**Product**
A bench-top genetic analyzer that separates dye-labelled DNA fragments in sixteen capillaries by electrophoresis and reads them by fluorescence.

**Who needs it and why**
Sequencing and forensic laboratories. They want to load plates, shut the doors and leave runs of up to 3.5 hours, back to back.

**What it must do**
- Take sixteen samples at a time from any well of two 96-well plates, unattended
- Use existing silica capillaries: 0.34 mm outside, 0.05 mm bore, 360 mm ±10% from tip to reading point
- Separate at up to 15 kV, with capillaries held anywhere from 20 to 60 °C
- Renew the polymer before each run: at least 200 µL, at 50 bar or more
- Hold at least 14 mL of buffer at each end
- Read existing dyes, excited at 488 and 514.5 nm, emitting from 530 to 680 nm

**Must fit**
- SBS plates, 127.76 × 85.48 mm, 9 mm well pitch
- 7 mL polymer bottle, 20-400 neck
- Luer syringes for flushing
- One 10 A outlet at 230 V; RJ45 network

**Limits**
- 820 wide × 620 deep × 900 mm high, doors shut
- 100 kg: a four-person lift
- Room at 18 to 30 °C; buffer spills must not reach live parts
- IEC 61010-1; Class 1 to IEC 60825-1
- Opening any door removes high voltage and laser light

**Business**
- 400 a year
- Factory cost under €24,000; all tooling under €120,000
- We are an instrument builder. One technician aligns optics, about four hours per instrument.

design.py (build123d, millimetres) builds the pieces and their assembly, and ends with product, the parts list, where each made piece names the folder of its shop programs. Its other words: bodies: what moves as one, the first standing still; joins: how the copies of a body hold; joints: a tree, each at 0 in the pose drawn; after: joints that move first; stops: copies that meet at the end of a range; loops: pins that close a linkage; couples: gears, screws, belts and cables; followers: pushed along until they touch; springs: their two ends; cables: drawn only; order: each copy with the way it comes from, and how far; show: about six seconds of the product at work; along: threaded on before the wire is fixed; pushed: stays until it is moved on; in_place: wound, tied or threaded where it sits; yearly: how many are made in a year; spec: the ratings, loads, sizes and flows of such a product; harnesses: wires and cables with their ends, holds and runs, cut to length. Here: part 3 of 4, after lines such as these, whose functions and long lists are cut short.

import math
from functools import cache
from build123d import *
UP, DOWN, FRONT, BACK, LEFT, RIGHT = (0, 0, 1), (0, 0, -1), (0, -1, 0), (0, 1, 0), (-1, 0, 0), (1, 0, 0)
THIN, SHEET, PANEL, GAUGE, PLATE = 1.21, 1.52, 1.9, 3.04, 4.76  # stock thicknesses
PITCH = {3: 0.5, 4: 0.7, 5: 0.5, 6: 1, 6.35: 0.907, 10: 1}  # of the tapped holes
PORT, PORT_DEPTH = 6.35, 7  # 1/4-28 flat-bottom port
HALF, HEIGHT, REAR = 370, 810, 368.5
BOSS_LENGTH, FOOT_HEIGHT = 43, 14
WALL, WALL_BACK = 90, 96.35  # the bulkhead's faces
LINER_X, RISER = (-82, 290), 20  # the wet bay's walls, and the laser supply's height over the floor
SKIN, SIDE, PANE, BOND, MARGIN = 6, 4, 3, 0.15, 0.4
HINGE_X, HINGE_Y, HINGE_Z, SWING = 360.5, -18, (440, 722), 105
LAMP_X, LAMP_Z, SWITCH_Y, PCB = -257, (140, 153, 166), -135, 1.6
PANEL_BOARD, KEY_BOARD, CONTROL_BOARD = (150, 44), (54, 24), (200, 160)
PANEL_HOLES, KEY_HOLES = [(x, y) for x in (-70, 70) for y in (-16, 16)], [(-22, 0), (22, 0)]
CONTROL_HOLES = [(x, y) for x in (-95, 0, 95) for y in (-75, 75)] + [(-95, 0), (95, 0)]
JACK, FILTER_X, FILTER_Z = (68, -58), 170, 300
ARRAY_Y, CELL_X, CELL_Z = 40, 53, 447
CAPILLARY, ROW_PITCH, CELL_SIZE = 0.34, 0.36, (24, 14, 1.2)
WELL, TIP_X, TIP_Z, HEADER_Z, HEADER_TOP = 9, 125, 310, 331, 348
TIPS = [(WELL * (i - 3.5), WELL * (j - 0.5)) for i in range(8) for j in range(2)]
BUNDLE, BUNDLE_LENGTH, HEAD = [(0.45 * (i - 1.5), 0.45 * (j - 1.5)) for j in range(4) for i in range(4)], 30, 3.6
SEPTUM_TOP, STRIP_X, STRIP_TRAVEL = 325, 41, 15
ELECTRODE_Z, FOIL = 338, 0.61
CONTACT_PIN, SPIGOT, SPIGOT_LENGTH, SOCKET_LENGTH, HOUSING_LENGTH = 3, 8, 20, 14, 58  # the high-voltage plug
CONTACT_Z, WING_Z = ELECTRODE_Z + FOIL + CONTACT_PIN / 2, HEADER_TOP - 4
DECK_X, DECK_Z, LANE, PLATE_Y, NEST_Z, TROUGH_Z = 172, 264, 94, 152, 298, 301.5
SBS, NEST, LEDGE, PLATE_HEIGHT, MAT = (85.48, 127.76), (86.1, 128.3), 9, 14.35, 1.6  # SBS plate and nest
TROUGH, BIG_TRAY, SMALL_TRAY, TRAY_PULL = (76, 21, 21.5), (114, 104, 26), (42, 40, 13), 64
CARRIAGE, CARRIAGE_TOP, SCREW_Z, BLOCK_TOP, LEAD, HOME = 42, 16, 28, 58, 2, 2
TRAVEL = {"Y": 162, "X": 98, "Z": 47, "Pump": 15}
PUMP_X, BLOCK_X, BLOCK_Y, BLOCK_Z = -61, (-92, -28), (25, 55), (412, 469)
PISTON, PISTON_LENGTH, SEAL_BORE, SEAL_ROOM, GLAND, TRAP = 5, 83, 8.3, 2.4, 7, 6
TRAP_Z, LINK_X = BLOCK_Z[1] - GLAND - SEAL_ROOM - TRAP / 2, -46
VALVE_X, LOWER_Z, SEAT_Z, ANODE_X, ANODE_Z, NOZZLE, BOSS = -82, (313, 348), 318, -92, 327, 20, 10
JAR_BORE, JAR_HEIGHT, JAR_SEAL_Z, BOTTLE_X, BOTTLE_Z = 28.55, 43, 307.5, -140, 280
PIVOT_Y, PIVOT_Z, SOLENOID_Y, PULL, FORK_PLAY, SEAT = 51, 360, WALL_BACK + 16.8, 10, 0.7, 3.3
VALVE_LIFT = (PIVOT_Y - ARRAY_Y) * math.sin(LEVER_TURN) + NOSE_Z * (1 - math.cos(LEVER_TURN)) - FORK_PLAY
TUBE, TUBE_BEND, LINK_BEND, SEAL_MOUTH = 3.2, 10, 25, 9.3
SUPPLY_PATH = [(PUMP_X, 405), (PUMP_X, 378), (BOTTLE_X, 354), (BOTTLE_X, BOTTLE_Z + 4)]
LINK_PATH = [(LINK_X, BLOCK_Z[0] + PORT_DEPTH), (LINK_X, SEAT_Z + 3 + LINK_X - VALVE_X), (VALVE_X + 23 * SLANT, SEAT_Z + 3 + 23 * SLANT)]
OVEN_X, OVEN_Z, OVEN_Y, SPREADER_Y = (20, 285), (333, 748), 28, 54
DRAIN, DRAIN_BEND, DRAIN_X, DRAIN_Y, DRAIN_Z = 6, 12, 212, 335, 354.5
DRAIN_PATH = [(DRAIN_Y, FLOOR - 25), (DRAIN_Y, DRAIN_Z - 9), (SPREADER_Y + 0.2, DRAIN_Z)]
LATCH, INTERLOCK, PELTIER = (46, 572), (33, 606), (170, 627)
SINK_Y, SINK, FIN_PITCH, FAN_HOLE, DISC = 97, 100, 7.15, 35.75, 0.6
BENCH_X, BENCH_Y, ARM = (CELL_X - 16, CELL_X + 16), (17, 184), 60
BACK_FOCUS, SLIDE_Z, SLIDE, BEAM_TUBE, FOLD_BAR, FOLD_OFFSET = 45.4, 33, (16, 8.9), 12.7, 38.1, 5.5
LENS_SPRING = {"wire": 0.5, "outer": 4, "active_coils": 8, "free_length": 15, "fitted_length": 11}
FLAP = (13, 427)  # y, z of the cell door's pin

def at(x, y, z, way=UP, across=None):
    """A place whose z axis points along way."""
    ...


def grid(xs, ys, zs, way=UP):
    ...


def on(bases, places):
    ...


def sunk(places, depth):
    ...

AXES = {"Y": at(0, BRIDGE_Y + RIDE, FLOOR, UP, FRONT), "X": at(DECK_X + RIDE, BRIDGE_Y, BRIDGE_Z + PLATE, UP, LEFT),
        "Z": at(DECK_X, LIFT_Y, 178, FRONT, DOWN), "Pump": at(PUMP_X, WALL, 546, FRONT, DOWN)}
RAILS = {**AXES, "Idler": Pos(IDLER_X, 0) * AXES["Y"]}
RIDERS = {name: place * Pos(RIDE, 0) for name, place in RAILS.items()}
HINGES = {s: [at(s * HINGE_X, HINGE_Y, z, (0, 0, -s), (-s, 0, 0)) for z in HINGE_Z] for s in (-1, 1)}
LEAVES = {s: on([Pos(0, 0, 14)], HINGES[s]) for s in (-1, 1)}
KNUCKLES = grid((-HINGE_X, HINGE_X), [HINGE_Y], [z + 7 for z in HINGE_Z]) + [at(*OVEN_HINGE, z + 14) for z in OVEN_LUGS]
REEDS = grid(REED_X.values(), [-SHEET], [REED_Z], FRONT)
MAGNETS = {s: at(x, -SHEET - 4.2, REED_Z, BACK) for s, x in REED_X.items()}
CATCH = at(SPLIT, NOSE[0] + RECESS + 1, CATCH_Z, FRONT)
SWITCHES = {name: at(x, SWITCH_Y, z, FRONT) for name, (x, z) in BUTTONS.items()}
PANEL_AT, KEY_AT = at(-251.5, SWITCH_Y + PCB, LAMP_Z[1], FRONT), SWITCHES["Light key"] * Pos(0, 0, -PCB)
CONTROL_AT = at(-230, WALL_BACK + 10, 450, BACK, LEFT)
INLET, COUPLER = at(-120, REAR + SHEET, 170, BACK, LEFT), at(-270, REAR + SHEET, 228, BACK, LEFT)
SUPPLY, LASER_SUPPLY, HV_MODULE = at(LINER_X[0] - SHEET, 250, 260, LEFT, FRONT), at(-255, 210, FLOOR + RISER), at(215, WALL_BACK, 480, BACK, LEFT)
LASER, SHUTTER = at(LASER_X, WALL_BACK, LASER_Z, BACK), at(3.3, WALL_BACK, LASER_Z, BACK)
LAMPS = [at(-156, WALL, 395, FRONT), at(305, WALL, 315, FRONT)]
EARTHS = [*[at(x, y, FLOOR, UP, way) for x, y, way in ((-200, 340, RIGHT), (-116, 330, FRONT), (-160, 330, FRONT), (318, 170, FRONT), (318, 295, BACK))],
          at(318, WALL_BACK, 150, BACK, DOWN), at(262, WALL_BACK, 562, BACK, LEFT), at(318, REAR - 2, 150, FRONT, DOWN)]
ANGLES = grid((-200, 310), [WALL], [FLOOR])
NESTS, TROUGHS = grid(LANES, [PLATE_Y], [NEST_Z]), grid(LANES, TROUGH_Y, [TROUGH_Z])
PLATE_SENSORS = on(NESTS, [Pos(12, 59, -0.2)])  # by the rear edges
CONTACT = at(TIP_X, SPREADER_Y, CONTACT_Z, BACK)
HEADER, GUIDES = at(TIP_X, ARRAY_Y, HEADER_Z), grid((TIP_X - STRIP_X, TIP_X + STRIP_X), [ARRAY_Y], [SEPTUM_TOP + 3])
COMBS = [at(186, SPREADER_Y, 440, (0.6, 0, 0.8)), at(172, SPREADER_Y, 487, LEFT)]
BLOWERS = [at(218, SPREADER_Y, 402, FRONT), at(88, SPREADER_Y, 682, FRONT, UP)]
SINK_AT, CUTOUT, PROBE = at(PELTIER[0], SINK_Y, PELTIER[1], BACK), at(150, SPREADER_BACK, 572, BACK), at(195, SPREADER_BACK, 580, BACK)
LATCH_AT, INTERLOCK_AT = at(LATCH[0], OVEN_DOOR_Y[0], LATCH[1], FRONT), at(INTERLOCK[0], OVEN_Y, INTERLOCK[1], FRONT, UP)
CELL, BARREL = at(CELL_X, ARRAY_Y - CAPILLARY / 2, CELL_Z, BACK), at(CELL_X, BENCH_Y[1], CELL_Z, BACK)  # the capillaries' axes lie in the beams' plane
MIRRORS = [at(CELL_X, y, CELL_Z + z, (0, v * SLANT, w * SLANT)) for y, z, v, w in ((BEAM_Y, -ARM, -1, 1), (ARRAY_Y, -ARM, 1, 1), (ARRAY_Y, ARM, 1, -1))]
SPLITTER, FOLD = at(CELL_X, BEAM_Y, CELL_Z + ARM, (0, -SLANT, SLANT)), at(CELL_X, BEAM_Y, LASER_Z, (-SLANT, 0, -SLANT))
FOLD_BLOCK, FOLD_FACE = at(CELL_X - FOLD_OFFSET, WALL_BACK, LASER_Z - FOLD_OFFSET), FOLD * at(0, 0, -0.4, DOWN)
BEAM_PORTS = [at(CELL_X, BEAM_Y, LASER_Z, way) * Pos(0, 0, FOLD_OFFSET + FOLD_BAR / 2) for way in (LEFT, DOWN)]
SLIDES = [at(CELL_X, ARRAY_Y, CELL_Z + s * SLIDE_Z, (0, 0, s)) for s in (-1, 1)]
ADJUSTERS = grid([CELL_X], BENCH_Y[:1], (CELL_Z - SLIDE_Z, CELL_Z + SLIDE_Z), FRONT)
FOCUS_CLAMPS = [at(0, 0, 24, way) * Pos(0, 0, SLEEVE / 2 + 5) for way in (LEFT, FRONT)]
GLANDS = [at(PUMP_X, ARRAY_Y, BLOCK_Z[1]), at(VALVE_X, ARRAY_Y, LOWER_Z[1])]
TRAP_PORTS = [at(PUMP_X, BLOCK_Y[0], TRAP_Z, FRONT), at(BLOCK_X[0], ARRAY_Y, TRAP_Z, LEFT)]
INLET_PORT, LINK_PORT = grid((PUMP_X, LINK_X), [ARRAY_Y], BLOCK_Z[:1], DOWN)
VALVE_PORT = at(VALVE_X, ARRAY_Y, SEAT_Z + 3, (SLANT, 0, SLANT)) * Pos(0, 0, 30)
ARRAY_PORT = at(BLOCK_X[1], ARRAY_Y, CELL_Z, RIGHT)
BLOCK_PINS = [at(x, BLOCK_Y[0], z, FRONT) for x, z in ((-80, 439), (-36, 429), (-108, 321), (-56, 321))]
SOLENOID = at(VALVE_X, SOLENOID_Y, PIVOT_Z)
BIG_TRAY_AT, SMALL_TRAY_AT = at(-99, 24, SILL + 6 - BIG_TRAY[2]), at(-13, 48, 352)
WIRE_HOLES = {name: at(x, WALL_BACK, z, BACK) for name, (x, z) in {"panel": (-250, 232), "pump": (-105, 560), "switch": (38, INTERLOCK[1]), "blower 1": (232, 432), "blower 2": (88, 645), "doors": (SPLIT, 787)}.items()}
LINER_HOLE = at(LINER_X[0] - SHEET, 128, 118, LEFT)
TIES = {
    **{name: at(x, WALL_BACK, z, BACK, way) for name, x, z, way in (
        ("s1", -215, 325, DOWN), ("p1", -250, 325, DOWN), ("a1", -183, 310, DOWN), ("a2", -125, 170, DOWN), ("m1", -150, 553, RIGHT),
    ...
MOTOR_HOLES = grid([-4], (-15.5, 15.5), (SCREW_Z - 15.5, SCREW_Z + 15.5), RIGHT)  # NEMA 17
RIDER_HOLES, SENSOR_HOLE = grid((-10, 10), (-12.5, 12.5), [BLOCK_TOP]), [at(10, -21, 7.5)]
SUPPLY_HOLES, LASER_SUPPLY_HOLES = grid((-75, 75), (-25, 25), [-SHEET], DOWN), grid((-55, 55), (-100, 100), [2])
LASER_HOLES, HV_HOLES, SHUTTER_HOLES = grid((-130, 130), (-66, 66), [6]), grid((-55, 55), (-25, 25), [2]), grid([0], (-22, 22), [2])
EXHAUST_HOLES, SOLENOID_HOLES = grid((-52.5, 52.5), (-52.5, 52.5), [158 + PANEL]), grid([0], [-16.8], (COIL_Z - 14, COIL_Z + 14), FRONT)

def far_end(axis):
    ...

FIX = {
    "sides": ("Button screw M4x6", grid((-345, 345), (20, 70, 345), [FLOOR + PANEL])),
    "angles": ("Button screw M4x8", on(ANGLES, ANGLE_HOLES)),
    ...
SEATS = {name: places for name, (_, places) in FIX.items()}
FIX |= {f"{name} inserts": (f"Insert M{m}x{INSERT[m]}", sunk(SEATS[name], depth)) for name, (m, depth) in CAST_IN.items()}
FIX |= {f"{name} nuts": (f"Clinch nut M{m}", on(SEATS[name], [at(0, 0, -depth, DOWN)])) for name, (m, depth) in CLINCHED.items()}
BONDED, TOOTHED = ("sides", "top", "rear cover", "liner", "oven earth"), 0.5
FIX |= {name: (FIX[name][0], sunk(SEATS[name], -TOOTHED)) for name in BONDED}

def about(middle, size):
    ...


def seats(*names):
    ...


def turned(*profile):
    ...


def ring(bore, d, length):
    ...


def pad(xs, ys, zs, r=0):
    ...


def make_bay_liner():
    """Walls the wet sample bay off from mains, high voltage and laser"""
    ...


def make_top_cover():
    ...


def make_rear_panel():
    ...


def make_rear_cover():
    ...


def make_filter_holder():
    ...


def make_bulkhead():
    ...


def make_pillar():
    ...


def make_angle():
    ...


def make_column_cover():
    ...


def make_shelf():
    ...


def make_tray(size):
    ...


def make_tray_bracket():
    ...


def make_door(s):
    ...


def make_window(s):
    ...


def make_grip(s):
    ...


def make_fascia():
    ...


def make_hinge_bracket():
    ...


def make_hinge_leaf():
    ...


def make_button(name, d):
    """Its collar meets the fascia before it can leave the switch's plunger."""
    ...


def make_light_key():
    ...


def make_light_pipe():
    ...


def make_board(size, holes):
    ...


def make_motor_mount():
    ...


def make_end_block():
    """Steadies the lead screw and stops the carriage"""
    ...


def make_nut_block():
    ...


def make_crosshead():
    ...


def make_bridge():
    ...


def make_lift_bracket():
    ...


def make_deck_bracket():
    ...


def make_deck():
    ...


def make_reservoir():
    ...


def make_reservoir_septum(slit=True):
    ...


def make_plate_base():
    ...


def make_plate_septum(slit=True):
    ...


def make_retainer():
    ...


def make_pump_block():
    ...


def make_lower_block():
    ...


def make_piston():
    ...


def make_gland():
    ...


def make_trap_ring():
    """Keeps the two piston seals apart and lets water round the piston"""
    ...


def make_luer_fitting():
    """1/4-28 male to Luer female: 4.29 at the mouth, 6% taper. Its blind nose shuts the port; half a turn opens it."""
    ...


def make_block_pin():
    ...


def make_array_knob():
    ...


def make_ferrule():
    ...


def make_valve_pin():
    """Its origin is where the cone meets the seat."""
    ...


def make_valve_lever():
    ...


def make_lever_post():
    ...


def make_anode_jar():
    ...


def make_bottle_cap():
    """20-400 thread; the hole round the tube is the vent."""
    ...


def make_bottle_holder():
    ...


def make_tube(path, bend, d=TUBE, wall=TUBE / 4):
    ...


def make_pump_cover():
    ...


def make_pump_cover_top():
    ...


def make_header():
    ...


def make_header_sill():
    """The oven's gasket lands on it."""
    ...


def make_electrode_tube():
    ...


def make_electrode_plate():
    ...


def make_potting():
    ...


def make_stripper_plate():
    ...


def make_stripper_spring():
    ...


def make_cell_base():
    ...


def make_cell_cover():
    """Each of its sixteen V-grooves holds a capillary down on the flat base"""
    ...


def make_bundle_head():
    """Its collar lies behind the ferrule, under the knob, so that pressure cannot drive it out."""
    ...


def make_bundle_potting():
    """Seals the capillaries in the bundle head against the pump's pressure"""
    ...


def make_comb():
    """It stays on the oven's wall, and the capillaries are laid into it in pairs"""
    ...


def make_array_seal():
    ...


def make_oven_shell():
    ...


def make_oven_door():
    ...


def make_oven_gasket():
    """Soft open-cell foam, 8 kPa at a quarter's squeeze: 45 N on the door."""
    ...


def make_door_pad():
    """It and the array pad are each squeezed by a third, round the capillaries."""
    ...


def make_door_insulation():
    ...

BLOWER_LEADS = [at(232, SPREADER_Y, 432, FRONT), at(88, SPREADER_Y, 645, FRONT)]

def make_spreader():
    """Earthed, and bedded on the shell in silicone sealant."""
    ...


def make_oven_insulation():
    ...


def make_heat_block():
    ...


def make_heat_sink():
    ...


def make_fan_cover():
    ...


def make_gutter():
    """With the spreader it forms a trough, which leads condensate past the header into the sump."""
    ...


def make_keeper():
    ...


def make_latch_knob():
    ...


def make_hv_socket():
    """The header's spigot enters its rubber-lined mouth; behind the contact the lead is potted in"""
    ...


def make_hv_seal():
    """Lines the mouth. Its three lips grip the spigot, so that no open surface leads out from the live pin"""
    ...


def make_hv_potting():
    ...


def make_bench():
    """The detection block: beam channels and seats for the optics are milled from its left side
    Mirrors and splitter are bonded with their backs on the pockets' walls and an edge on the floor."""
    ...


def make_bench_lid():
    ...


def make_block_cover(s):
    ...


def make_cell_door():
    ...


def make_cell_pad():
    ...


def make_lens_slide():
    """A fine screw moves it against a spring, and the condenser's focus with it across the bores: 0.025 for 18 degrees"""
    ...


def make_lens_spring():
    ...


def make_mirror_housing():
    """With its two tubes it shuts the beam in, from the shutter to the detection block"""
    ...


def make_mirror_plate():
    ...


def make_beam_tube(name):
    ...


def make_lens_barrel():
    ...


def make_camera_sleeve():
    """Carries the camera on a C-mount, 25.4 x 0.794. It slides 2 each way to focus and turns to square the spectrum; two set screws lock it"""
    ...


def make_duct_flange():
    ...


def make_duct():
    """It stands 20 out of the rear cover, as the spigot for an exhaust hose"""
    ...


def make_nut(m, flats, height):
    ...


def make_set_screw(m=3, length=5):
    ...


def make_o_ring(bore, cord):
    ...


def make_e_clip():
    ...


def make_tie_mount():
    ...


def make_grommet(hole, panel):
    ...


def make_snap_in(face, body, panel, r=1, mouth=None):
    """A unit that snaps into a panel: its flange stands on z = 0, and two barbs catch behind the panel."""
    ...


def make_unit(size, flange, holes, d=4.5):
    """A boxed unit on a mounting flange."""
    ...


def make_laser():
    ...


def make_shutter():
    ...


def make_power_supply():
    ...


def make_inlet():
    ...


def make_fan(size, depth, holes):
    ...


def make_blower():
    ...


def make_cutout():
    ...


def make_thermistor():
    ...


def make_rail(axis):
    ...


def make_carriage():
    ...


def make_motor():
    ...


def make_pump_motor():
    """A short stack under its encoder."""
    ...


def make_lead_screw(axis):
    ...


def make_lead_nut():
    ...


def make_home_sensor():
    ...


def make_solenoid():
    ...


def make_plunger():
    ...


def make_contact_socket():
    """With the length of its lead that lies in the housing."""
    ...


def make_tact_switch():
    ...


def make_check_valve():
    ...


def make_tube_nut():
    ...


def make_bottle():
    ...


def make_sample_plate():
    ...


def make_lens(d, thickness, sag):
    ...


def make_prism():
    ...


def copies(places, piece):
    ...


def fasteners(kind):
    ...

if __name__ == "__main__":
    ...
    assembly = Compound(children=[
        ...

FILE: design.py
        Location() * make_top_cover(),  # Top cover-1
        Location() * make_rear_panel(),  # Rear panel-1
        Location() * make_rear_cover(),  # Rear cover-1
        Location() * make_filter_holder(),  # Filter holder-1
        at(FILTER_X, REAR + SHEET, FILTER_Z, RIGHT) * pad((0, 10.4), (0, 145), (-85, 85), 1.3),  # Air filter-1
        Location() * make_bulkhead(),  # Bulkhead-1
        Location() * make_bay_liner(),  # Bay liner-1
        LINER_HOLE * make_grommet(22, SHEET),  # Liner grommet-1
        *copies(sunk(SEATS["pillars"], WALL_BACK - PANEL), make_pillar()),  # Pillar
        *copies(ANGLES, make_angle()),  # Angle
        Location() * make_column_cover(),  # Column cover-1
        Location() * make_shelf(),  # Shelf-1
        BIG_TRAY_AT * make_tray(BIG_TRAY),  # Drip tray-1
        SMALL_TRAY_AT * make_tray(SMALL_TRAY),  # Small drip tray-1
        Location() * make_tray_bracket(),  # Tray bracket-1
        Location() * make_fascia(),  # Fascia-1
        Location() * make_door(-1),  # Left door-1
        Location() * make_door(1),  # Right door-1
        Location() * make_window(-1),  # Left window-1
        Location() * make_window(1),  # Right window-1
        Location() * make_grip(-1),  # Left grip-1
        Location() * make_grip(1),  # Right grip-1
        *copies(HINGES[-1] + HINGES[1], make_hinge_bracket()),  # Hinge bracket
        *copies(LEAVES[-1] + LEAVES[1], make_hinge_leaf()),  # Hinge leaf
        *copies(sunk(KNUCKLES, 14), ring(0, 5, 28)),  # Hinge pin
        *copies(KNUCKLES, ring(5.3, 10, 1)),  # Hinge washer
        *copies(REEDS, make_snap_in((27, 15, 3), (24, 10, 14), SHEET + 0.05)),  # Door switch
        *copies(on([CATCH], grid((-9, 9), [0], [2])), pad((-6, 6), (-6, 6), (0, 1.2), 2)),  # Strike plate
        CATCH * make_snap_in((34, 14, 2), (24, 8, 12), 3.4, 6.9),  # Magnetic catch-1
        *copies(sunk(MAGNETS.values(), 3), ring(0, 6, 3)),  # Door magnet
        SWITCHES["Power button"] * make_button("Power button", 26),  # Power button-1
        SWITCHES["Tray button"] * make_button("Tray button", 18),  # Tray button-1
        SWITCHES["Light key"] * make_light_key(),  # Light key-1
        *copies(SWITCHES.values(), make_tact_switch()),  # Tact switch
        *copies(sunk(SWITCHES.values(), -1.5), ring(0, 6.8, 6)),  # Tact plunger
        *copies(grid([LAMP_X], [SWITCH_Y], LAMP_Z), make_light_pipe()),  # Light pipe
        PANEL_AT * make_board(PANEL_BOARD, PANEL_HOLES),  # Panel board-1
        KEY_AT * make_board(KEY_BOARD, KEY_HOLES),  # Key board-1
        CONTROL_AT * make_board(CONTROL_BOARD, CONTROL_HOLES + [(JACK[0] + x, JACK[1] - 3.6) for x in (-5.7, 5.7)]),  # Control board-1
        *copies(sunk(SEATS["control board"], PCB), turned((0, -16), (3, -16), (3, -10), (6, -10), (6, 0), (3, 0), (3, -6), (0, -6))),  # Standoff
        INLET * make_inlet(),  # Mains inlet-1
        COUPLER * make_snap_in((22, 24, 2), (18, 20, 30), SHEET + 0.05, 1, (13.6, 13.1, (-11.5, 2))),  # Ethernet socket-1
        SUPPLY * make_power_supply(),  # Power supply-1
        LASER_SUPPLY * make_unit((140, 180, 120), (140, 214, 2), LASER_SUPPLY_HOLES),  # Laser supply-1
        *copies(sunk(SEATS["laser supply"], 2), turned((0, -RISER - 6), (4, -RISER - 6), (4, -RISER), (10, -RISER), (10, 0), (4, 0), (4, -8), (0, -8))),  # Supply standoff
        HV_MODULE * make_unit((96, 70, 36), (122, 70, 2), HV_HOLES),  # High voltage module-1
        *copies(TIES.values(), make_tie_mount()),  # Tie mount
        *copies(WIRE_HOLES.values(), make_grommet(18, WALL_BACK - WALL)),  # Grommet
        *copies(LAMPS, pad((-6, 6), (-50, 50), (0, 7), 2)),  # LED lamp
        *copies([RAILS["Y"], RAILS["Idler"]], make_rail("Y")),  # Y rail
        RAILS["X"] * make_rail("X"),  # X rail-1
        RAILS["Z"] * make_rail("Z"),  # Z rail-1
        RAILS["Pump"] * make_rail("Pump"),  # Pump rail-1
        *copies(RIDERS.values(), make_carriage()),  # Carriage
        *copies(AXES.values(), make_motor_mount()),  # Motor mount
        *copies(map(far_end, AXES), make_end_block()),  # End block
        *copies(AXES.values(), make_home_sensor()),  # Home sensor
        *copies([RIDERS[a] for a in AXES], make_lead_nut()),  # Lead nut
        *copies([RIDERS[a] for a in ("Y", "X", "Z", "Idler")], make_nut_block()),  # Nut block
        AXES["Y"] * make_motor(),  # Y motor-1
        AXES["X"] * make_motor(),  # X motor-1
        AXES["Z"] * make_motor(),  # Z motor-1
        AXES["Pump"] * make_pump_motor(),  # Pump motor-1
        AXES["Y"] * make_lead_screw("Y"),  # Y lead screw-1
        AXES["X"] * make_lead_screw("X"),  # X lead screw-1
        AXES["Z"] * make_lead_screw("Z"),  # Z lead screw-1
        AXES["Pump"] * make_lead_screw("Pump"),  # Pump lead screw-1
        Location() * make_bridge(),  # Bridge-1
        Location() * make_lift_bracket(),  # Lift bracket-1
        Location() * make_deck_bracket(),  # Deck bracket-1
        Location() * make_deck(),  # Deck-1
        *copies(PLATE_SENSORS, pad((-4, 4), (-13, 13), (-6, 0))),  # Plate sensor
        *copies(TROUGHS, make_reservoir()),  # Reservoir
        *copies(sunk(TROUGHS, -TROUGH[2]), make_reservoir_septum()),  # Reservoir septum
        *copies(NESTS, make_plate_base()),  # Plate base
        *copies(sunk(NESTS, -LEDGE), make_sample_plate()),  # Sample plate
        *copies(sunk(NESTS, -LEDGE - PLATE_HEIGHT), make_plate_septum()),  # Plate septum
        *copies(sunk(NESTS, -LEDGE - PLATE_HEIGHT - MAT), make_retainer()),  # Plate retainer
        RIDERS["Pump"] * make_crosshead(),  # Crosshead-1
        RIDERS["Pump"] * at(PISTON_LENGTH - 4, 0, WALL - ARRAY_Y, LEFT) * make_piston(),  # Piston-1
        *copies([RIDERS["Pump"] * at(5, 0, WALL - ARRAY_Y + PISTON / 2 + 5), *on([BARREL], FOCUS_CLAMPS)], make_set_screw()),  # Set screw
        Location() * make_pump_block(),  # Pump block-1
        Location() * make_lower_block(),  # Lower block-1
        *copies(BLOCK_PINS, make_block_pin()),  # Block pin
        *copies(GLANDS, make_gland()),  # Gland
        *copies(sunk(GLANDS, GLAND + SEAL_ROOM / 2) + sunk(GLANDS[:1], GLAND + TRAP + 1.5 * SEAL_ROOM), make_o_ring(PISTON, 2)),  # Rod seal
        at(PUMP_X, ARRAY_Y, TRAP_Z) * make_trap_ring(),  # Trap ring-1
        *copies(TRAP_PORTS, make_luer_fitting()),  # Luer fitting
        INLET_PORT * make_check_valve(),  # Check valve-1
        *copies([INLET_PORT * Pos(0, 0, 14), LINK_PORT, VALVE_PORT], make_tube_nut()),  # Tube nut
        Pos(0, ARRAY_Y) * make_tube(SUPPLY_PATH, TUBE_BEND),  # Supply tube-1
        Pos(0, ARRAY_Y) * make_tube(LINK_PATH, LINK_BEND),  # Interconnect tube-1
        ARRAY_PORT * make_array_knob(),  # Array knob-1
        ARRAY_PORT * make_ferrule(),  # Ferrule-1
        at(VALVE_X, ARRAY_Y, SEAT_Z + VALVE_LIFT) * make_valve_pin(),  # Valve pin-1
        at(VALVE_X, PIVOT_Y, PIVOT_Z, RIGHT) * make_valve_lever(),  # Valve lever-1
        Location() * make_lever_post(),  # Lever post-1
        at(VALVE_X - 8, PIVOT_Y, PIVOT_Z, RIGHT) * ring(0, 3, 16),  # Lever pin-1
        at(VALVE_X - 6, SOLENOID_Y, PIVOT_Z, RIGHT) * ring(2.4, 4, 12),  # Plunger pin-1
        SOLENOID * make_solenoid(),  # Solenoid-1
        SOLENOID * make_plunger(),  # Solenoid plunger-1
        at(ANODE_X, BLOCK_Y[0], ANODE_Z, BACK) * ring(0, 4, 80),  # Anode contact-1
        at(ANODE_X, ARRAY_Y, ANODE_Z - 2) * turned((0, -32), (0.8, -32), (0.8, -22), (2.4, -22), (2.4, 0), (0, 0)),  # Anode-1
        at(VALVE_X, ARRAY_Y, JAR_SEAL_Z) * make_o_ring(25, 2),  # Jar seal-1
        at(VALVE_X, ARRAY_Y, LOWER_Z[0] - JAR_HEIGHT) * make_anode_jar(),  # Anode jar-1
        Location() * make_bottle_holder(),  # Bottle holder-1
        at(BOTTLE_X, ARRAY_Y, BOTTLE_Z) * make_bottle(),  # Polymer bottle-1
        at(BOTTLE_X, ARRAY_Y, BOTTLE_Z + 42) * make_bottle_cap(),  # Bottle cap-1
        Location() * make_pump_cover(),  # Pump cover-1
        Location() * make_pump_cover_top(),  # Pump cover top-1
        HEADER * make_header(),  # Header-1
        at(TIP_X, OVEN_Y, HEADER_TOP) * make_header_sill(),  # Header sill-1
        *copies([at(TIP_X + x, ARRAY_Y + y, TIP_Z) for x, y in TIPS], make_electrode_tube()),  # Electrode tube
        at(TIP_X, ARRAY_Y, ELECTRODE_Z) * make_electrode_plate(),  # Electrode plate-1
        at(TIP_X, ARRAY_Y + 3, CONTACT_Z, BACK) * ring(0, CONTACT_PIN, 40),  # Contact pin-1
        at(TIP_X, ARRAY_Y, ELECTRODE_Z + FOIL) * make_potting(),  # Potting-1

        at(TIP_X, ARRAY_Y, SEPTUM_TOP) * make_stripper_plate(),  # Stripper plate-1
        *copies(GUIDES, make_stripper_spring()),  # Stripper spring
        *copies(GUIDES, turned((0, -3), (3, -3), (3, 0), (4, 0), (4, 35), (7, 35), (7, 38), (0, 38))),  # Shoulder screw
        CELL * make_cell_base(),  # Cell base-1
        CELL * make_cell_cover(),  # Cell cover-1
        ARRAY_PORT * Pos(0, 0, -BUNDLE_LENGTH / 2) * make_bundle_head(),  # Bundle head-1
        ARRAY_PORT * Pos(0, 0, -BUNDLE_LENGTH / 2) * make_bundle_potting(),  # Bundle potting-1
        *copies(COMBS, make_comb()),  # Comb
        Location() * make_array_seal(),  # Array pad-1
        Location() * make_oven_shell(),  # Oven shell-1
        Location() * make_oven_door(),  # Oven door-1
        Location() * make_oven_gasket(),  # Oven gasket-1
        Location() * make_door_pad(),  # Door pad-1
        Location() * make_door_insulation(),  # Door insulation-1
        Location() * make_spreader(),  # Spreader-1
        *copies(BLOWER_LEADS, make_grommet(12, GAUGE)),  # Small grommet
        Location() * make_oven_insulation(),  # Oven insulation-1
        SINK_AT * make_heat_block(),  # Heat block-1
        SINK_AT * pad((-25, 25), (-25, 25), (-4, 0)),  # Peltier module-1
        SINK_AT * make_heat_sink(),  # Heat sink-1
        *copies(SEATS["sink"], turned((4.2, 0), (10, 0.5 - DISC), (10, -DISC), (4.2, -0.5))),  # Disc spring
        SINK_AT * Pos(0, 0, 33) * make_fan(80, 25, FAN_HOLE),  # Sink fan-1
        *copies(BLOWERS, make_blower()),  # Oven blower
        CUTOUT * make_cutout(),  # Thermal cutout-1
        PROBE * make_thermistor(),  # Thermistor-1
        Location() * make_fan_cover(),  # Blower cover-1
        Pos(108, SPREADER_Y - 7, 427) * Rot(0, 34, 0) * make_gutter(),  # Gutter-1
        at(DRAIN_X, 0, 0, UP, BACK) * make_tube(DRAIN_PATH, DRAIN_BEND, DRAIN, 1),  # Drain tube-1
        Location() * make_keeper(),  # Keeper-1
        LATCH_AT * make_latch_knob(),  # Latch knob-1
        at(LATCH[0] - 10, OVEN_Y + 1.5, LATCH[1], RIGHT) * ring(0, 3, 20),  # Latch pin-1
        LATCH_AT * Pos(0, 0, -30.85) * make_e_clip(),  # Latch clip-1
        INTERLOCK_AT * make_snap_in((17, 12, 1), (14, 10, 24), SIDE + 0.05, 3, (4.1, 4.1, (-8, 1))),  # Oven switch-1
        INTERLOCK_AT * pad((-2, 2), (-2, 2), (-7, 4)),  # Oven switch plunger-1
        CONTACT * make_hv_socket(),  # Contact housing-1
        CONTACT * Pos(0, 0, 0.5) * make_hv_seal(),  # Contact seal-1
        CONTACT * Pos(0, 0, SPIGOT_LENGTH + 0.5) * make_contact_socket(),  # Contact socket-1
        CONTACT * Pos(0, 0, SPIGOT_LENGTH + 0.5 + SOCKET_LENGTH) * make_hv_potting(),  # Contact potting-1
        Location() * make_bench(),  # Detection block-1
        Location() * make_bench_lid(),  # Detection block lid-1
        Location() * make_block_cover(1),  # Upper block cover-1
        Location() * make_block_cover(-1),  # Lower block cover-1
        Location() * make_cell_door(),  # Cell door-1
        CELL * make_cell_pad(),  # Cell pad-1
        SEATS["cell door"][0] * Pos(0, 0, -7.8) * ring(3, 6, 0.5),  # Retaining washer-1
        at(CELL_X - 30, *FLAP, RIGHT) * ring(0, 4, 60),  # Cell door pin-1
        LASER * make_laser(),  # Laser-1
        LASER * Pos(0, 0, 120) * make_fan(120, 38, 52.5),  # Laser fan-1
        LASER * make_duct_flange(),  # Duct flange-1
        LASER * Pos(0, 0, 158 + PANEL) * make_duct(),  # Duct-1
        SHUTTER * make_shutter(),  # Shutter-1
        FOLD_BLOCK * make_mirror_housing(),  # Mirror housing-1
        FOLD * make_mirror_plate(),  # Mirror plate-1
        FOLD * Pos(0, 0, -1.2) * make_o_ring(25, 2),  # Mirror seal-1
        BEAM_PORTS[0] * Pos(0, 0, -8) * make_beam_tube("Short beam tube"),  # Short beam tube-1
        BEAM_PORTS[1] * Pos(0, 0, -8) * make_beam_tube("Long beam tube"),  # Long beam tube-1
        *copies(SLIDES, make_lens_slide()),  # Lens slide
        *copies(sunk(ADJUSTERS, ARRAY_Y + SLIDE[0] / 2 + LENS_SPRING["fitted_length"] - BENCH_Y[0]), make_lens_spring()),  # Lens spring
        *copies(sunk(ADJUSTERS, ARRAY_Y - SLIDE[0] / 2 - 14 - BENCH_Y[0]), make_set_screw(5, 14)),  # Adjusting screw
        *copies(MIRRORS + [FOLD], pad((-6, 6), (-8, 8), (-2, 0))),  # Mirror
        SPLITTER * pad((-6, 6), (-8, 8), (-2, 0)),  # Beam splitter-1
        *copies(sunk(SLIDES, SLIDE[1] / 2 - 1), make_lens(12, 3, 1.2)),  # Condenser lens
        *copies(grid([CELL_X], [ARRAY_Y + BACK_FOCUS], [CELL_Z], BACK) + [BARREL * at(0, 0, 10, DOWN)], make_lens(25, 7, 3)),  # Imaging lens
        at(CELL_X, 167, CELL_Z, FRONT) * ring(0, 25, 3.5),  # Emission filter-1
        at(CELL_X, 170, CELL_Z, BACK) * make_prism(),  # Prism-1
        BARREL * make_lens_barrel(),  # Lens barrel-1
        BARREL * make_camera_sleeve(),  # Camera sleeve-1
        BARREL * Pos(0, 0, 38) * turned((25.4, 0), (76, 0), (76, 80), (0, 80), (0, 17.5), (25.4, 17.5)),  # Camera-1
        *fasteners("Clinch nut M3"),  # Clinch nut M3
        *fasteners("Clinch nut M4"),  # Clinch nut M4
        *fasteners("Button screw M3x6"),  # Button screw M3x6
        *fasteners("Button screw M3x8"),  # Button screw M3x8
        *fasteners("Button screw M4x6"),  # Button screw M4x6
        *fasteners("Button screw M4x8"),  # Button screw M4x8
        *fasteners("Button screw M4x10"),  # Button screw M4x10
        *fasteners("Button screw M4x12"),  # Button screw M4x12
        *fasteners("Button screw M4x16"),  # Button screw M4x16
        *fasteners("Cap screw M3x10"),  # Cap screw M3x10
        *fasteners("Cap screw M3x12"),  # Cap screw M3x12
        *fasteners("Cap screw M3x18"),  # Cap screw M3x18
        *fasteners("Cap screw M3x25"),  # Cap screw M3x25
        *fasteners("Cap screw M3x45"),  # Cap screw M3x45
        *fasteners("Cap screw M3x50"),  # Cap screw M3x50
        *fasteners("Cap screw M4x12"),  # Cap screw M4x12
        *fasteners("Cap screw M4x50"),  # Cap screw M4x50
        *fasteners("Cap screw M4x60"),  # Cap screw M4x60
        *fasteners("Earth stud M4x12"),  # Earth stud M4x12
        *copies(sunk(EARTHS, -0.8) + seats(*BONDED), ring(4.3, 8, TOOTHED)),  # Earth lock washer
        *copies(sunk(EARTHS, -1.3), make_nut(4, 7, 3.2)),  # Earth nut
        *fasteners("Insert M3x5"),  # Insert M3x5
        *fasteners("Insert M4x8"),  # Insert M4x8
        *fasteners("Thumb screw M3x10"),  # Thumb screw M3x10
        *fasteners("Thumb screw M3x12"),  # Thumb screw M3x12
    ])


def named(piece, *numbers):
    return [f"{piece}-{n}" for n in numbers]


def one(*pieces):
    return [f"{piece}-1" for piece in pieces]


FIXED, COUNT = {}, {}
for key, (kind, places) in FIX.items():
    COUNT[kind] = COUNT.get(kind, 0) + len(places)
    FIXED[key] = named(kind, *range(COUNT[kind] - len(places) + 1, COUNT[kind] + 1))
WASHERS = dict(zip([name for key in BONDED for name in FIXED[key]], named("Earth lock washer", *range(len(EARTHS) + 1, 99))))


def fixed(*keys):
    return [name for key in keys for name in FIXED[key]]


def point(place, x=0, y=0, z=0):
    return [round(v, 2) for v in (place * Pos(x, y, z)).position]


def toward(place, way=UP):
    return [round(v, 4) for v in (place * Pos(way)).position - place.position]


def put(way, travel, *names, **more):
    return {"put": list(names), "from": list(way), "travel": travel, **more}


def fix(*keys):
    """Steps that drive the screws, each along its own axis."""
    steps = {}
    for key in keys:
        for name, place in zip(FIXED[key], FIX[key][1]):
            if name in WASHERS and key != "sides":
                steps.setdefault((key, "washers", *toward(place)), put(toward(place), 3))["put"].append(WASHERS[name])
            steps.setdefault((key, *toward(place)), put(toward(place), float(FIX[key][0].partition("x")[2] or 2) + 1))["put"].append(name)
    return list(steps.values())


def unit(name, first, steps, way, travel, **more):
    """Builds a group aside on its first copy, and puts it in."""
    return [{"group": name, "steps": [{"put": [first]}, *steps]}, put(way, travel, "@" + name, **more)]


def clinch(host):
    return [put(toward(place), 3, name) for key in FIX for name, place in zip(FIXED[key], FIX[key][1]) if name in NUTS[host]]


def earthing(key, *numbers):
    return [*fix(key), *[put(toward(EARTHS[numbers[0] - 1]), 12, *named(piece, *numbers)) for piece in ("Earth lock washer", "Earth nut")]]


def axis_steps(a, *driven):
    n, up, along, back = list(AXES).index(a) + 1, toward(AXES[a]), toward(AXES[a], RIGHT), toward(AXES[a], LEFT)
    return [put(up, 20, f"{a} rail-1"), *fix(f"{a} rail"), put(along, TRAVEL[a] + CARRIAGE, f"Carriage-{n}"), put(up, 20, f"Home sensor-{n}"), *fix(f"{a} sensor"),
            put(up, 20, f"End block-{n}"), *driven,
            *unit(f"{a} nut", "Crosshead-1" if a == "Pump" else f"Nut block-{n}", [put(back, 15, f"Lead nut-{n}"), *fix(f"{a} nut")], back, 40),
            *unit(f"{a} drive", f"Motor mount-{n}", [put(back, TRAVEL[a] + 70, f"{a} motor-1", f"{a} lead screw-1"), *fix(f"{a} motor")], back, TRAVEL[a] + 55),
            *fix(f"{a} ears")]


def axis_fixed(a):
    """The copies of an axis that stand on its base."""
    n = list(AXES).index(a) + 1
    return [f"{a} rail-1", f"{a} motor-1", f"Motor mount-{n}", f"End block-{n}", f"Home sensor-{n}", *fixed(f"{a} rail", f"{a} motor", f"{a} ears", f"{a} sensor")]


def axis_rider(a):
    n = list(AXES).index(a) + 1
    return [f"Carriage-{n}", f"Lead nut-{n}", "Crosshead-1" if a == "Pump" else f"Nut block-{n}", *fixed(f"{a} nut", f"{a} rider")]


def door_copies(s, side, n):
    return [*one(f"{side} door", f"{side} window", f"{side} grip"), *named("Hinge leaf", 2 * n - 1, 2 * n), f"Strike plate-{n}", f"Door magnet-{n}",
            *fixed(f"leaves {s}", f"leaves {s} inserts", f"grip {s}", f"grip {s} inserts")]


def door_steps(s, side, n):
    return unit(f"{side} door", f"{side} door-1", [
        *fix(f"leaves {s} inserts"), put(FRONT, 30, f"{side} window-1"), *unit(f"{side} grip", f"{side} grip-1", fix(f"grip {s} inserts"), FRONT, 20), *fix(f"grip {s}"),
        put(BACK, 40, *named("Hinge leaf", 2 * n - 1, 2 * n), f"Strike plate-{n}", f"Door magnet-{n}"), *fix(f"leaves {s}")], UP, 22)


def capillary(k, x, y):
    """Fused silica, 0.34 across with a bore of 0.05, glued in its electrode tube, through both combs and the cell into the pump."""
    row, slot = ROW_PITCH * (k - 7.5), 2.2 * x / WELL
    way = [*[([TIP_X + x, ARRAY_Y + y, z], UP) for z in (TIP_Z, HEADER_TOP)], ([TIP_X + x + 4, ARRAY_Y + y * 0.8, 366], (0.4, 0, 0.9)),
           *[(point(comb, y / 5 - 14, -slot), toward(comb)) for comb in COMBS], ([132, ARRAY_Y, 460 + 2.5 * row], (-0.7, 0, -0.7)),
           ([100, ARRAY_Y, CELL_Z + row], LEFT), ([CELL_X - 12, ARRAY_Y, CELL_Z + row], LEFT),
           *[(point(ARRAY_PORT, *BUNDLE[k], -z), LEFT) for z in about(0, BUNDLE_LENGTH)]]
    return {"d": CAPILLARY, "finish": "#d9a05b plastic", "through": [["frame", spot, list(heading)] for spot, heading in way]}


GREY, DARK, WHITE, CREAM, BLACK = "#b3b5ad paint", "#565f63 paint", "#e4e4de paint", "#cfcdb8 plastic", "black plastic"
MADE = {
    ("steel DC01", GREY): "Left side panel, Right side panel, Top cover, Rear panel, Rear cover, Filter holder, Shelf",
    ("steel DC01", WHITE): "Column cover, Pump cover, Pump cover top, Tray bracket",
    ("steel DC01", DARK): "Plinth, Bay liner",
    ("steel DC01", "zinc steel"): "Angle",
    ("mild steel S235", DARK): "Floor, Foot boss",
    ("mild steel S235", "zinc steel"): "Bridge, Lift bracket, Deck bracket",
    ("stainless steel 304", "stainless steel"): "Valve lever",
    ("stainless steel 17-4PH", "stainless steel"): "Keeper",
    ("stainless steel 303", "stainless steel"): "Block pin",
    ("stainless steel 316", "stainless steel"): "Electrode tube, Electrode plate",
    ("aluminium 6061-T6", "aluminium"): "Pillar, Hinge bracket, Hinge leaf, Motor mount, Nut block, Crosshead, Lever post, Heat block, Duct, Duct flange",
    ("aluminium 6061-T6", "black anodised aluminium"): "Detection block, Detection block lid, Cell door, Mirror housing, Mirror plate, Short beam tube, Long beam tube, Lens slide, Lens barrel, Camera sleeve, Latch knob",
    ("aluminium 6061-T6", WHITE): "Bulkhead",
    ("aluminium 5052-H32", WHITE): "Blower cover",
    ("aluminium 5052-H32", "#e6e7f0 paint"): "Spreader",
    ("aluminium 6063-T6", "aluminium"): "Heat sink",
    ("cast polyurethane", GREY): "Fascia, Left door, Right door",
    ("cast polyurethane", DARK): "Left grip, Right grip",
    ("cast polyurethane", "#e8e7df plastic"): "Oven shell, Oven door, Deck",
    ("cast epoxy", BLACK): "Potting, Bundle potting, Contact potting",
    ("acrylic", "smoked clear"): "Left window, Right window",
    ("acrylic", "clear"): "Pump block, Lower block, Anode jar, Bottle holder, Light pipe",
    ("acetal (POM)", CREAM): "Power button, Tray button, Light key",
    ("acetal (POM)", BLACK): "End block, Upper block cover, Lower block cover",
    ("acetal (POM)", "white plastic"): "Stripper plate",
    ("PC", "white plastic"): "Comb, Gutter, Header sill, Plate retainer",
    ("PC", BLACK): "Plate base, Header",
    ("PP medical", "white plastic"): "Drip tray, Small drip tray, Bottle cap",
    ("PMP", "clear"): "Reservoir",
    ("PEEK", "#b9a58c plastic"): "Gland, Trap ring, Luer fitting, Array knob, Ferrule, Valve pin, Bundle head, Interconnect tube",
    ("PC V0", "white plastic"): "Contact housing",
    ("FEP", "#efe9d2 plastic"): "Supply tube",
    ("silicone", "grey rubber"): "Reservoir septum, Plate septum, Contact seal, Drain tube",
    ("foam", "#d9542b foam"): "Array pad, Door pad, Cell pad",
    ("foam", "white foam"): "Oven gasket, Door insulation, Oven insulation",
    ("ceramic ZrO2", "white ceramic"): "Piston",
    ("quartz glass", "clear"): "Cell base",
    ("crystal silicon", "dark grey ceramic"): "Cell cover",
    ("stainless steel 304", "steel"): "Stripper spring, Lens spring",
    ("FR4", "green plastic"): "Panel board, Key board, Control board",
}


def threaded(*threads):
    """Each thread is (male, d, pitch, from, to)."""
    return {"threads": [dict(zip(("male", "d", "pitch", "from", "to"), thread)) for thread in threads]} if threads else {}


def bought(name, material, finish, grams, *threads, **more):
    return {"bought": name, "material": material, "finish": finish, "grams": grams, **threaded(*threads), **more}


def tapped(places, m, start, end):
    return [(False, m, PITCH[m], point(place, z=-start), point(place, z=-end)) for place in places]


TRAITS = {
    "Pump block": threaded(*tapped([ARRAY_PORT], 10, 0, 7), *tapped([*TRAP_PORTS, INLET_PORT, LINK_PORT], PORT, 0, 5.5), *tapped(SEATS["pump gland"], 3, 3, 11)),
    "Array knob": threaded((True, 10, 1, (0, 0, 1), (0, 0, -6))),
    "Luer fitting": threaded((True, PORT, PITCH[PORT], (0, 0, 0.5), (0, 0, -5.4))),
    "Bulkhead": threaded(*tapped([at(TIP_X, WALL, CONTACT_Z, FRONT)], 10, 0, WALL_BACK - WALL)),
    "Contact housing": threaded((True, 10, 1, (0, 0, 38), (0, 0, 44.5)), *tapped([at(0, 0, SPIGOT_LENGTH + 0.5, DOWN)], 6, 0, SOCKET_LENGTH)),
    "Bottle cap": threaded((False, 20, 3.18, (0, 0, -9), (0, 0, 0))),
    **{name: {"flexible": True, "tube": d} for name, d in (("Supply tube", TUBE), ("Interconnect tube", TUBE), ("Drain tube", DRAIN))},
}
# The pump's encoder lets the controller hold the torque for 55 bar, 96 N mm, and tell a leak or bubble by the travel. Stalled, its short motor gives 86 bar.
TORQUE = {"Y": 400, "X": 400, "Z": 400, "Pump": 150}
MOTORS = {a: f"lead screw stepper motor {'17 x 25 with 1000-line encoder' if a == 'Pump' else '17 x 40'}, Tr8 x 2, {TRAVEL[a] + 62} long" for a in AXES}
STANDARD = {"Cap screw": "ISO4762", "Earth stud": "ISO4762", "Button screw": "ISO7380", "Insert": "INSERT", "Clinch nut": "CLINCH"}
BOUGHT = {
    **{kind: {"bought": f"{STANDARD[style]} {size}"} for kind in COUNT for style, size in [kind.rsplit(" ", 1)] if style in STANDARD},
    **{name: {"bought": size} for name, size in {
        "Hinge pin": "ISO2338 5x28", "Hinge washer": "NYLON M5", "Door magnet": "MAGNET 6x3", "Lock nut": "ISO4035 M10", "Lever pin": "ISO2338 3x16",
        "Contact pin": "ISO2338 3x40", "Latch pin": "ISO2338 3x20", "Latch clip": "DIN6799 6", "Cell door pin": "ISO2338 4x60", "Earth nut": "ISO4032 M4"}.items()},
    "Anode contact": {"bought": "ISO2338 4x80", "material": "stainless steel 316"},
    "Rod seal": {"bought": "ORING 5x2", "material": "rubber EPDM"},
    **dict.fromkeys(("Jar seal", "Mirror seal"), {"bought": "ORING 25x2", "material": "rubber EPDM"}),
    **{f"Thumb screw M3x{n}": bought(f"knurled thumb screw M3 x {n}, with collar", "steel", "blackened steel", 4, (True, 3, 0.5, (0, 0, 0), (0, 0, -n))) for n in (10, 12)},
    "Shoulder screw": bought("shoulder screw 4 x 35, M3, PEEK", "PEEK", "#b9a58c plastic", 1, (True, 3, 0.5, (0, 0, 0), (0, 0, -3))),
    "Earth lock washer": bought("toothed lock washer M4", "steel", "zinc steel", 0.2),
    "Standoff": bought("round standoff M3 x 10, male-female", "brass", "brass", 2, (True, 3, 0.5, (0, 0, -10), (0, 0, -16)), (False, 3, 0.5, (0, 0, 0), (0, 0, -6))),
    "Supply standoff": bought("round standoff M4 x 20, male-female", "steel", "zinc steel", 12, (True, 4, 0.7, (0, 0, -RISER), (0, 0, -RISER - 6)), (False, 4, 0.7, (0, 0, 0), (0, 0, -8))),
    "Adjusting screw": bought("fine adjustment set screw M5 x 0.5 x 14, with locking patch", "stainless steel 303", "steel", 2, (True, 5, PITCH[5], (0, 0, 0), (0, 0, -13.3))),
    "Retaining washer": bought("screw retaining washer M3, 6 x 0.5", "PA6", "white plastic", 0.02, (False, 3, 0.5, (0, 0, 0), (0, 0, 0.5))),
    "Plate sensor": bought("sealed convergent-beam photo sensor 26 x 8 x 6, reach 1 mm, 24 V, NPN", "PBT", BLACK, 3),
    "Levelling foot": bought("levelling foot M10 x 40, base 50, 150 kg", "steel", BLACK, 40, (True, 10, 1.5, (0, 0, FOOT_HEIGHT), (0, 0, FOOT_HEIGHT + 40))),
    "Air filter": bought("panel air filter 170 x 145 x 10 in a card frame", "card", "white felt", 25),
    "Magnetic catch": bought("snap-in twin magnetic catch 34 x 14, 15 N a door", "PA6", BLACK, 10),
    "Strike plate": bought("self-adhesive strike plate 12 x 12", "mild steel", "zinc steel", 1.3),
    "Door switch": bought("snap-in two-channel safety reed switch 27 x 15, 100 V 0.5 A", "PA6", "zinc steel", 5),
    "Tact switch": bought("tactile switch 12 x 12 x 7.5, through-hole, 5 N", "PA6", BLACK, 1),
    "Tact plunger": bought("tactile switch 12 x 12 x 7.5, through-hole, 5 N", "PA6", BLACK, 0.2),
    "Mains inlet": bought("mains entry module C14 with two-pole switch and fuse, 250 V 10 A", "PA6", BLACK, 30),
    "Ethernet socket": bought("snap-in RJ45 coupler", "PA6", BLACK, 10),
    "Power supply": bought("enclosed power supply 24 V 200 W, 8.8 A, 215 x 115 x 30", "aluminium", "aluminium", 660, *tapped(SUPPLY_HOLES, 4, SHEET, SHEET + 5.5)),
    "Laser supply": bought("enclosed ion laser power supply 230 V, 7 A, with fan", "aluminium", "aluminium", 4000),
    "High voltage module": bought("potted high-voltage module 24 V 20 W, 0 to -20 kV, with bleeder and deep-well output socket", "aluminium", "aluminium", 450),
    "Tie mount": bought("self-adhesive cable tie mount 19 x 19, with screw hole", "PA6", "white plastic", 0.7),
    "Grommet": bought("snap bushing 18 x 14 for a 6.4 mm panel", "PA6", BLACK, 2),
    "Small grommet": bought("snap bushing 12 x 8 for a 3 mm panel", "PA6", BLACK, 1),
    "Liner grommet": bought("snap bushing 22 x 18 for a 1.6 mm panel", "PA6", BLACK, 2),
    "LED lamp": bought("self-adhesive LED lamp bar 24 V 1.5 W, 100 long", "PC", "white plastic", 10),
    **{f"{a} rail": bought(f"profile rail miniature 15, {CARRIAGE + TRAVEL[a] - 1} long", "bearing steel", "ground steel", CARRIAGE + TRAVEL[a]) for a in AXES},
    "Carriage": bought("ball carriage for profile rail miniature 15, 4.61 kN", "bearing steel", "ground steel", 60, *tapped(RIDER_HOLES, 3, 42, 46)),
    **{f"{a} motor": bought(MOTORS[a], "steel", "black paint", 275, *tapped(MOTOR_HOLES, 3, 6, 10.5)) for a in AXES},
    **{f"{a} lead screw": bought(MOTORS[a], "stainless steel 304", "rolled steel", 25 + TRAVEL[a] // 3,
                                 (True, 8, LEAD, (-7, 0, SCREW_Z), (TRAVEL[a] + 52, 0, SCREW_Z))) for a in AXES},
    "Lead nut": bought("flanged nut Tr8 x 2", "brass", "brass", 14, (False, 8, LEAD, (-19, 0, SCREW_Z), (-4, 0, SCREW_Z))),
    "Home sensor": bought("inductive proximity sensor 23 x 8 x 7.5, 24 V, NPN", "PBT", BLACK, 5),
    "Check valve": bought("inline check valve 1/4-28, male to female", "PEEK", "#b9a58c plastic", 3, (True, PORT, 0.907, (0, 0, 1), (0, 0, -5)), (False, PORT, 0.907, (0, 0, 14), (0, 0, 7))),
    "Tube nut": bought("high-pressure flangeless nut 1/4-28 with PEEK ferrule and steel lock ring, for 3.2 tube, 170 bar", "PEEK", BLACK, 1, (True, PORT, 0.907, (0, 0, 2), (0, 0, -5))),
    "Solenoid": bought("pull solenoid 24 V, 20 W, 50 x 36 x 31, stroke 15, 25 N at 3 mm, with return spring", "steel", "zinc steel", 207, *tapped(SOLENOID_HOLES, 4, 0, 5)),
    "Solenoid plunger": bought("pull solenoid 24 V, 20 W, 50 x 36 x 31, stroke 15, 25 N at 3 mm, with return spring", "steel", "steel", 48),
    "Plunger pin": bought("slotted spring pin 4 x 12", "spring steel", "blackened steel", 0.7),
    "Set screw": bought("brass-tipped set screw M3 x 5", "steel", "blackened steel", 0.2, (True, 3, 0.5, (0, 0, 0), (0, 0, -4.3))),
    "Anode": bought("platinum wire electrode 0.8 in a PEEK sleeve", "PEEK", "steel", 0.6),
    "Polymer bottle": bought("polymer bottle 7 mL, 20-400 neck", "PP", "white plastic", 12, (True, 20, 3.18, (0, 0, 32), (0, 0, 42))),
    "Sample plate": bought("96-well SBS plate", "PP", "clear", 35, prop=True),
    "Peltier module": bought("Peltier module 24 V 72 W, 50 x 50 x 4", "ceramic", "white ceramic", 40),
    "Disc spring": bought("disc spring washer 10 x 4.2 x 0.5, 0.75 free, 250 N at 0.6", "spring steel", "blackened steel", 0.3),
    "Sink fan": bought("axial fan 80 x 80 x 25, 24 V 2 W, 64 m3/h", "PBT", BLACK, 70),
    "Laser fan": bought("axial fan 120 x 120 x 38, 24 V 19 W, 310 m3/h, 235 Pa", "PBT", BLACK, 360),
    "Oven blower": bought("radial blower fan 50 x 15, 24 V 1.5 W", "PBT", BLACK, 25),
    "Thermal cutout": bought("thermal cut-out 80 C, 10 A, flanged", "phenolic", BLACK, 5),
    "Thermistor": bought("ring-lug NTC thermistor 10 k", "brass", "steel", 1),
    "Oven switch": bought("snap-in two-pole plunger interlock switch 5 A, with return spring", "PA6", BLACK, 5),
    "Oven switch plunger": bought("snap-in two-pole plunger interlock switch 5 A, with return spring", "PA6", BLACK, 0.3),
    "Contact socket": bought("3 mm spring socket contact M6 x 14, slotted, on its lead", "brass", "brass", 3, (True, 6, 1, (0, 0, 0), (0, 0, SOCKET_LENGTH))),
    "Laser": bought("air-cooled argon-ion laser head, 25 mW at 488 and 514.5 nm", "aluminium", "aluminium", 5500, *tapped(EXHAUST_HOLES, 4, 38 + PANEL, 52)),
    "Shutter": bought("laser safety shutter 24 V 3 W, normally shut", "aluminium", "black paint", 70),
    "Mirror": bought("dielectric mirror 16 x 12 x 2", "glass", "chrome", 1),
    "Beam splitter": bought("plate beam splitter 50:50, 16 x 12 x 2", "glass", "clear", 1),
    "Condenser lens": bought("singlet lens 12 mm, plano-convex, f 30 mm, glass", "glass", "clear", 1),
    "Imaging lens": bought("achromatic lens 25 mm, f 50 mm", "glass", "clear", 8),
    "Emission filter": bought("long-pass glass 520 nm, 25 x 3.5", "glass", "clear", 4),
    "Prism": bought("grating prism 25 x 25, 500 to 700 nm", "glass", "clear", 8),
    "Camera": bought("cooled CCD camera, C-mount, 24 V 12 W", "aluminium", "black paint", 500, (False, 25.4, 0.794, (0, 0, 0), (0, 0, 5))),
}
DOORS = [(-1, "Left", 1), (1, "Right", 2)]
CARRIERS = {"Y": ("frame", "bridge"), "X": ("bridge", "lift"), "Z": ("lift", "deck"), "Pump": ("frame", "piston")}
TURN = 360 / LEAD  # degrees of a motor for one millimetre
DROP, DIP = TRAVEL["Z"] - HOME, 1.3  # the deck sinks to travel, and rises to put the tips deep into the wells
OPEN = {"left door": SWING, "right door": SWING}
TRAY_OUT = {"Z motor": DROP * TURN, "Y motor": (TRAVEL["Y"] - HOME) * TURN, "X motor": LANE * TURN, **OPEN}
TUBES = named("Electrode tube", *range(1, 17))
STACK = ("Plate base", "Sample plate", "Plate septum", "Plate retainer")
LABWARE = [*named("Reservoir", 1, 2, 3, 4), *named("Reservoir septum", 1, 2, 3, 4), *[name for piece in STACK for name in named(piece, 1, 2)]]
BUFFER, LEFT_STACK = one("Reservoir", "Reservoir septum"), one(*STACK)
DECK = [*axis_rider("Z"), "Deck bracket-1", "Deck-1", *named("Plate sensor", 1, 2), *fixed("deck", "deck inserts")]
CASTINGS = {"fascia": "Fascia", "switch boards": "Fascia", "leaves -1": "Left door", "leaves 1": "Right door", "deck": "Deck", "grip -1": "Left grip", "grip 1": "Right grip"}
NUTS = {**{f"{side} side panel": [name for key in ("brackets", "top", "rear panel", "rear cover") for name, place in zip(FIXED[f"{key} nuts"], SEATS[key]) if s * place.position.X > 0]
           for s, side, _ in DOORS}, "Rear panel": fixed("inlet nuts", "panel earth nuts"), "Rear cover": FIXED["filter nuts"], "Column cover": FIXED["column back nuts"]}
MOUNTS = {name: f"Tie mount-{n}" for n, name in enumerate(TIES, 1)}
STUCK = {host: [MOUNTS[name] for name in names.split()] for host, names in {
    "Bulkhead": "s1 p1 a1 a2 m1 v1 o1 o2 o3 o4 o5 d1 d2 d3 d4 l1 l2 l3", "Floor": "p2 p3 p4 p5 y1 a3 n1", "Deck": "k1", "Bridge": "b1 b2 b3 b4",
    "Lift bracket": "z1 z2", "Left side panel": "u1 u2"}.items()}


def end(copy, by, place, **more):
    """A wire end that leaves along the place's z axis, its pins in a row along x."""
    return {"on": copy, "by": by, "at": point(place), "out": toward(place), "row": toward(place, RIGHT), **more}


# What hangs on the control board: its end, nets, wire and amps. AUX24 and WORK24 lie behind fuses, SAFE24 also behind the relays of the doors' two channels. The board's four motor drivers run on SAFE24.
LOADS = {
    **{f"{a} motor": (end(f"{a} motor-1", "JST PH 4", AXES[a] * at(-44.5, -21.15, SCREW_Z, FRONT, UP)), f"{a}_1A {a}_1B {a}_2A {a}_2B", "AWG26 flex", 1) for a in AXES},
    **{f"{a} home": (end(f"Home sensor-{n}", "lead", AXES[a] * at(20, -25, 4, FRONT)), f"AUX24 GND {a}_HOME", "AWG26 flex", 0.02) for n, a in enumerate(AXES, 1)},
    **{f"blower {n}": (end(f"Oven blower-{n}", "JST PH 2", place * at(*spot, 7, way, (way[1], -way[0], 0))), "AUX24 FANS", "AWG26", 0.07)
       for n, place, spot, way in ((1, BLOWERS[0], (0, 23), BACK), (2, BLOWERS[1], (-13.8, 18.4), (-0.6, 0.8, 0)))},
    **{f"lamp {n}": (end(f"LED lamp-{n}", "JST PH 2", place * at(0, -43, 0, DOWN)), "AUX24 LAMPS", "AWG26", 0.07) for n, place in enumerate(LAMPS, 1)},
    "supply": (end("Power supply-1", "ferrule", SUPPLY * at(99, 38, 17, UP, BACK), pitch=9.5), "+24V GND", "AWG16", 8),
    "panel": ({"board": "Panel board-1", "ref": "J1"}, "GND KEY_POWER KEY_TRAY LED_RED LED_AMBER LED_GREEN", "AWG26", 0.01),
    "key": ({"board": "Key board-1", "ref": "J1"}, "GND KEY_LIGHT", "AWG26", 0.01),
    "left door": (end("Door switch-1", "JST PH 4", REEDS[0] * at(0, 0, -14, DOWN), keyed="label"), "AUX24 LEFT_A GND LEFT_B", "AWG26", 0.02),
    "right door": (end("Door switch-2", "JST PH 4", REEDS[1] * at(0, 0, -14, DOWN), keyed="label"), "LEFT_A DOORS_A LEFT_B DOORS_B", "AWG26", 0.02),
    "encoder": (end("Pump motor-1", "lead", AXES["Pump"] * at(-39, -21.15, SCREW_Z + 13, FRONT, UP)), "+3V3 GND PUMP_A PUMP_B", "AWG26", 0.02),
    **{f"plate {n}": (end(f"Plate sensor-{n}", "lead", place * at(0, 13, -3, BACK)), f"AUX24 GND PLATE_{n}", "AWG26 flex", 0.02) for n, place in enumerate(PLATE_SENSORS, 1)},
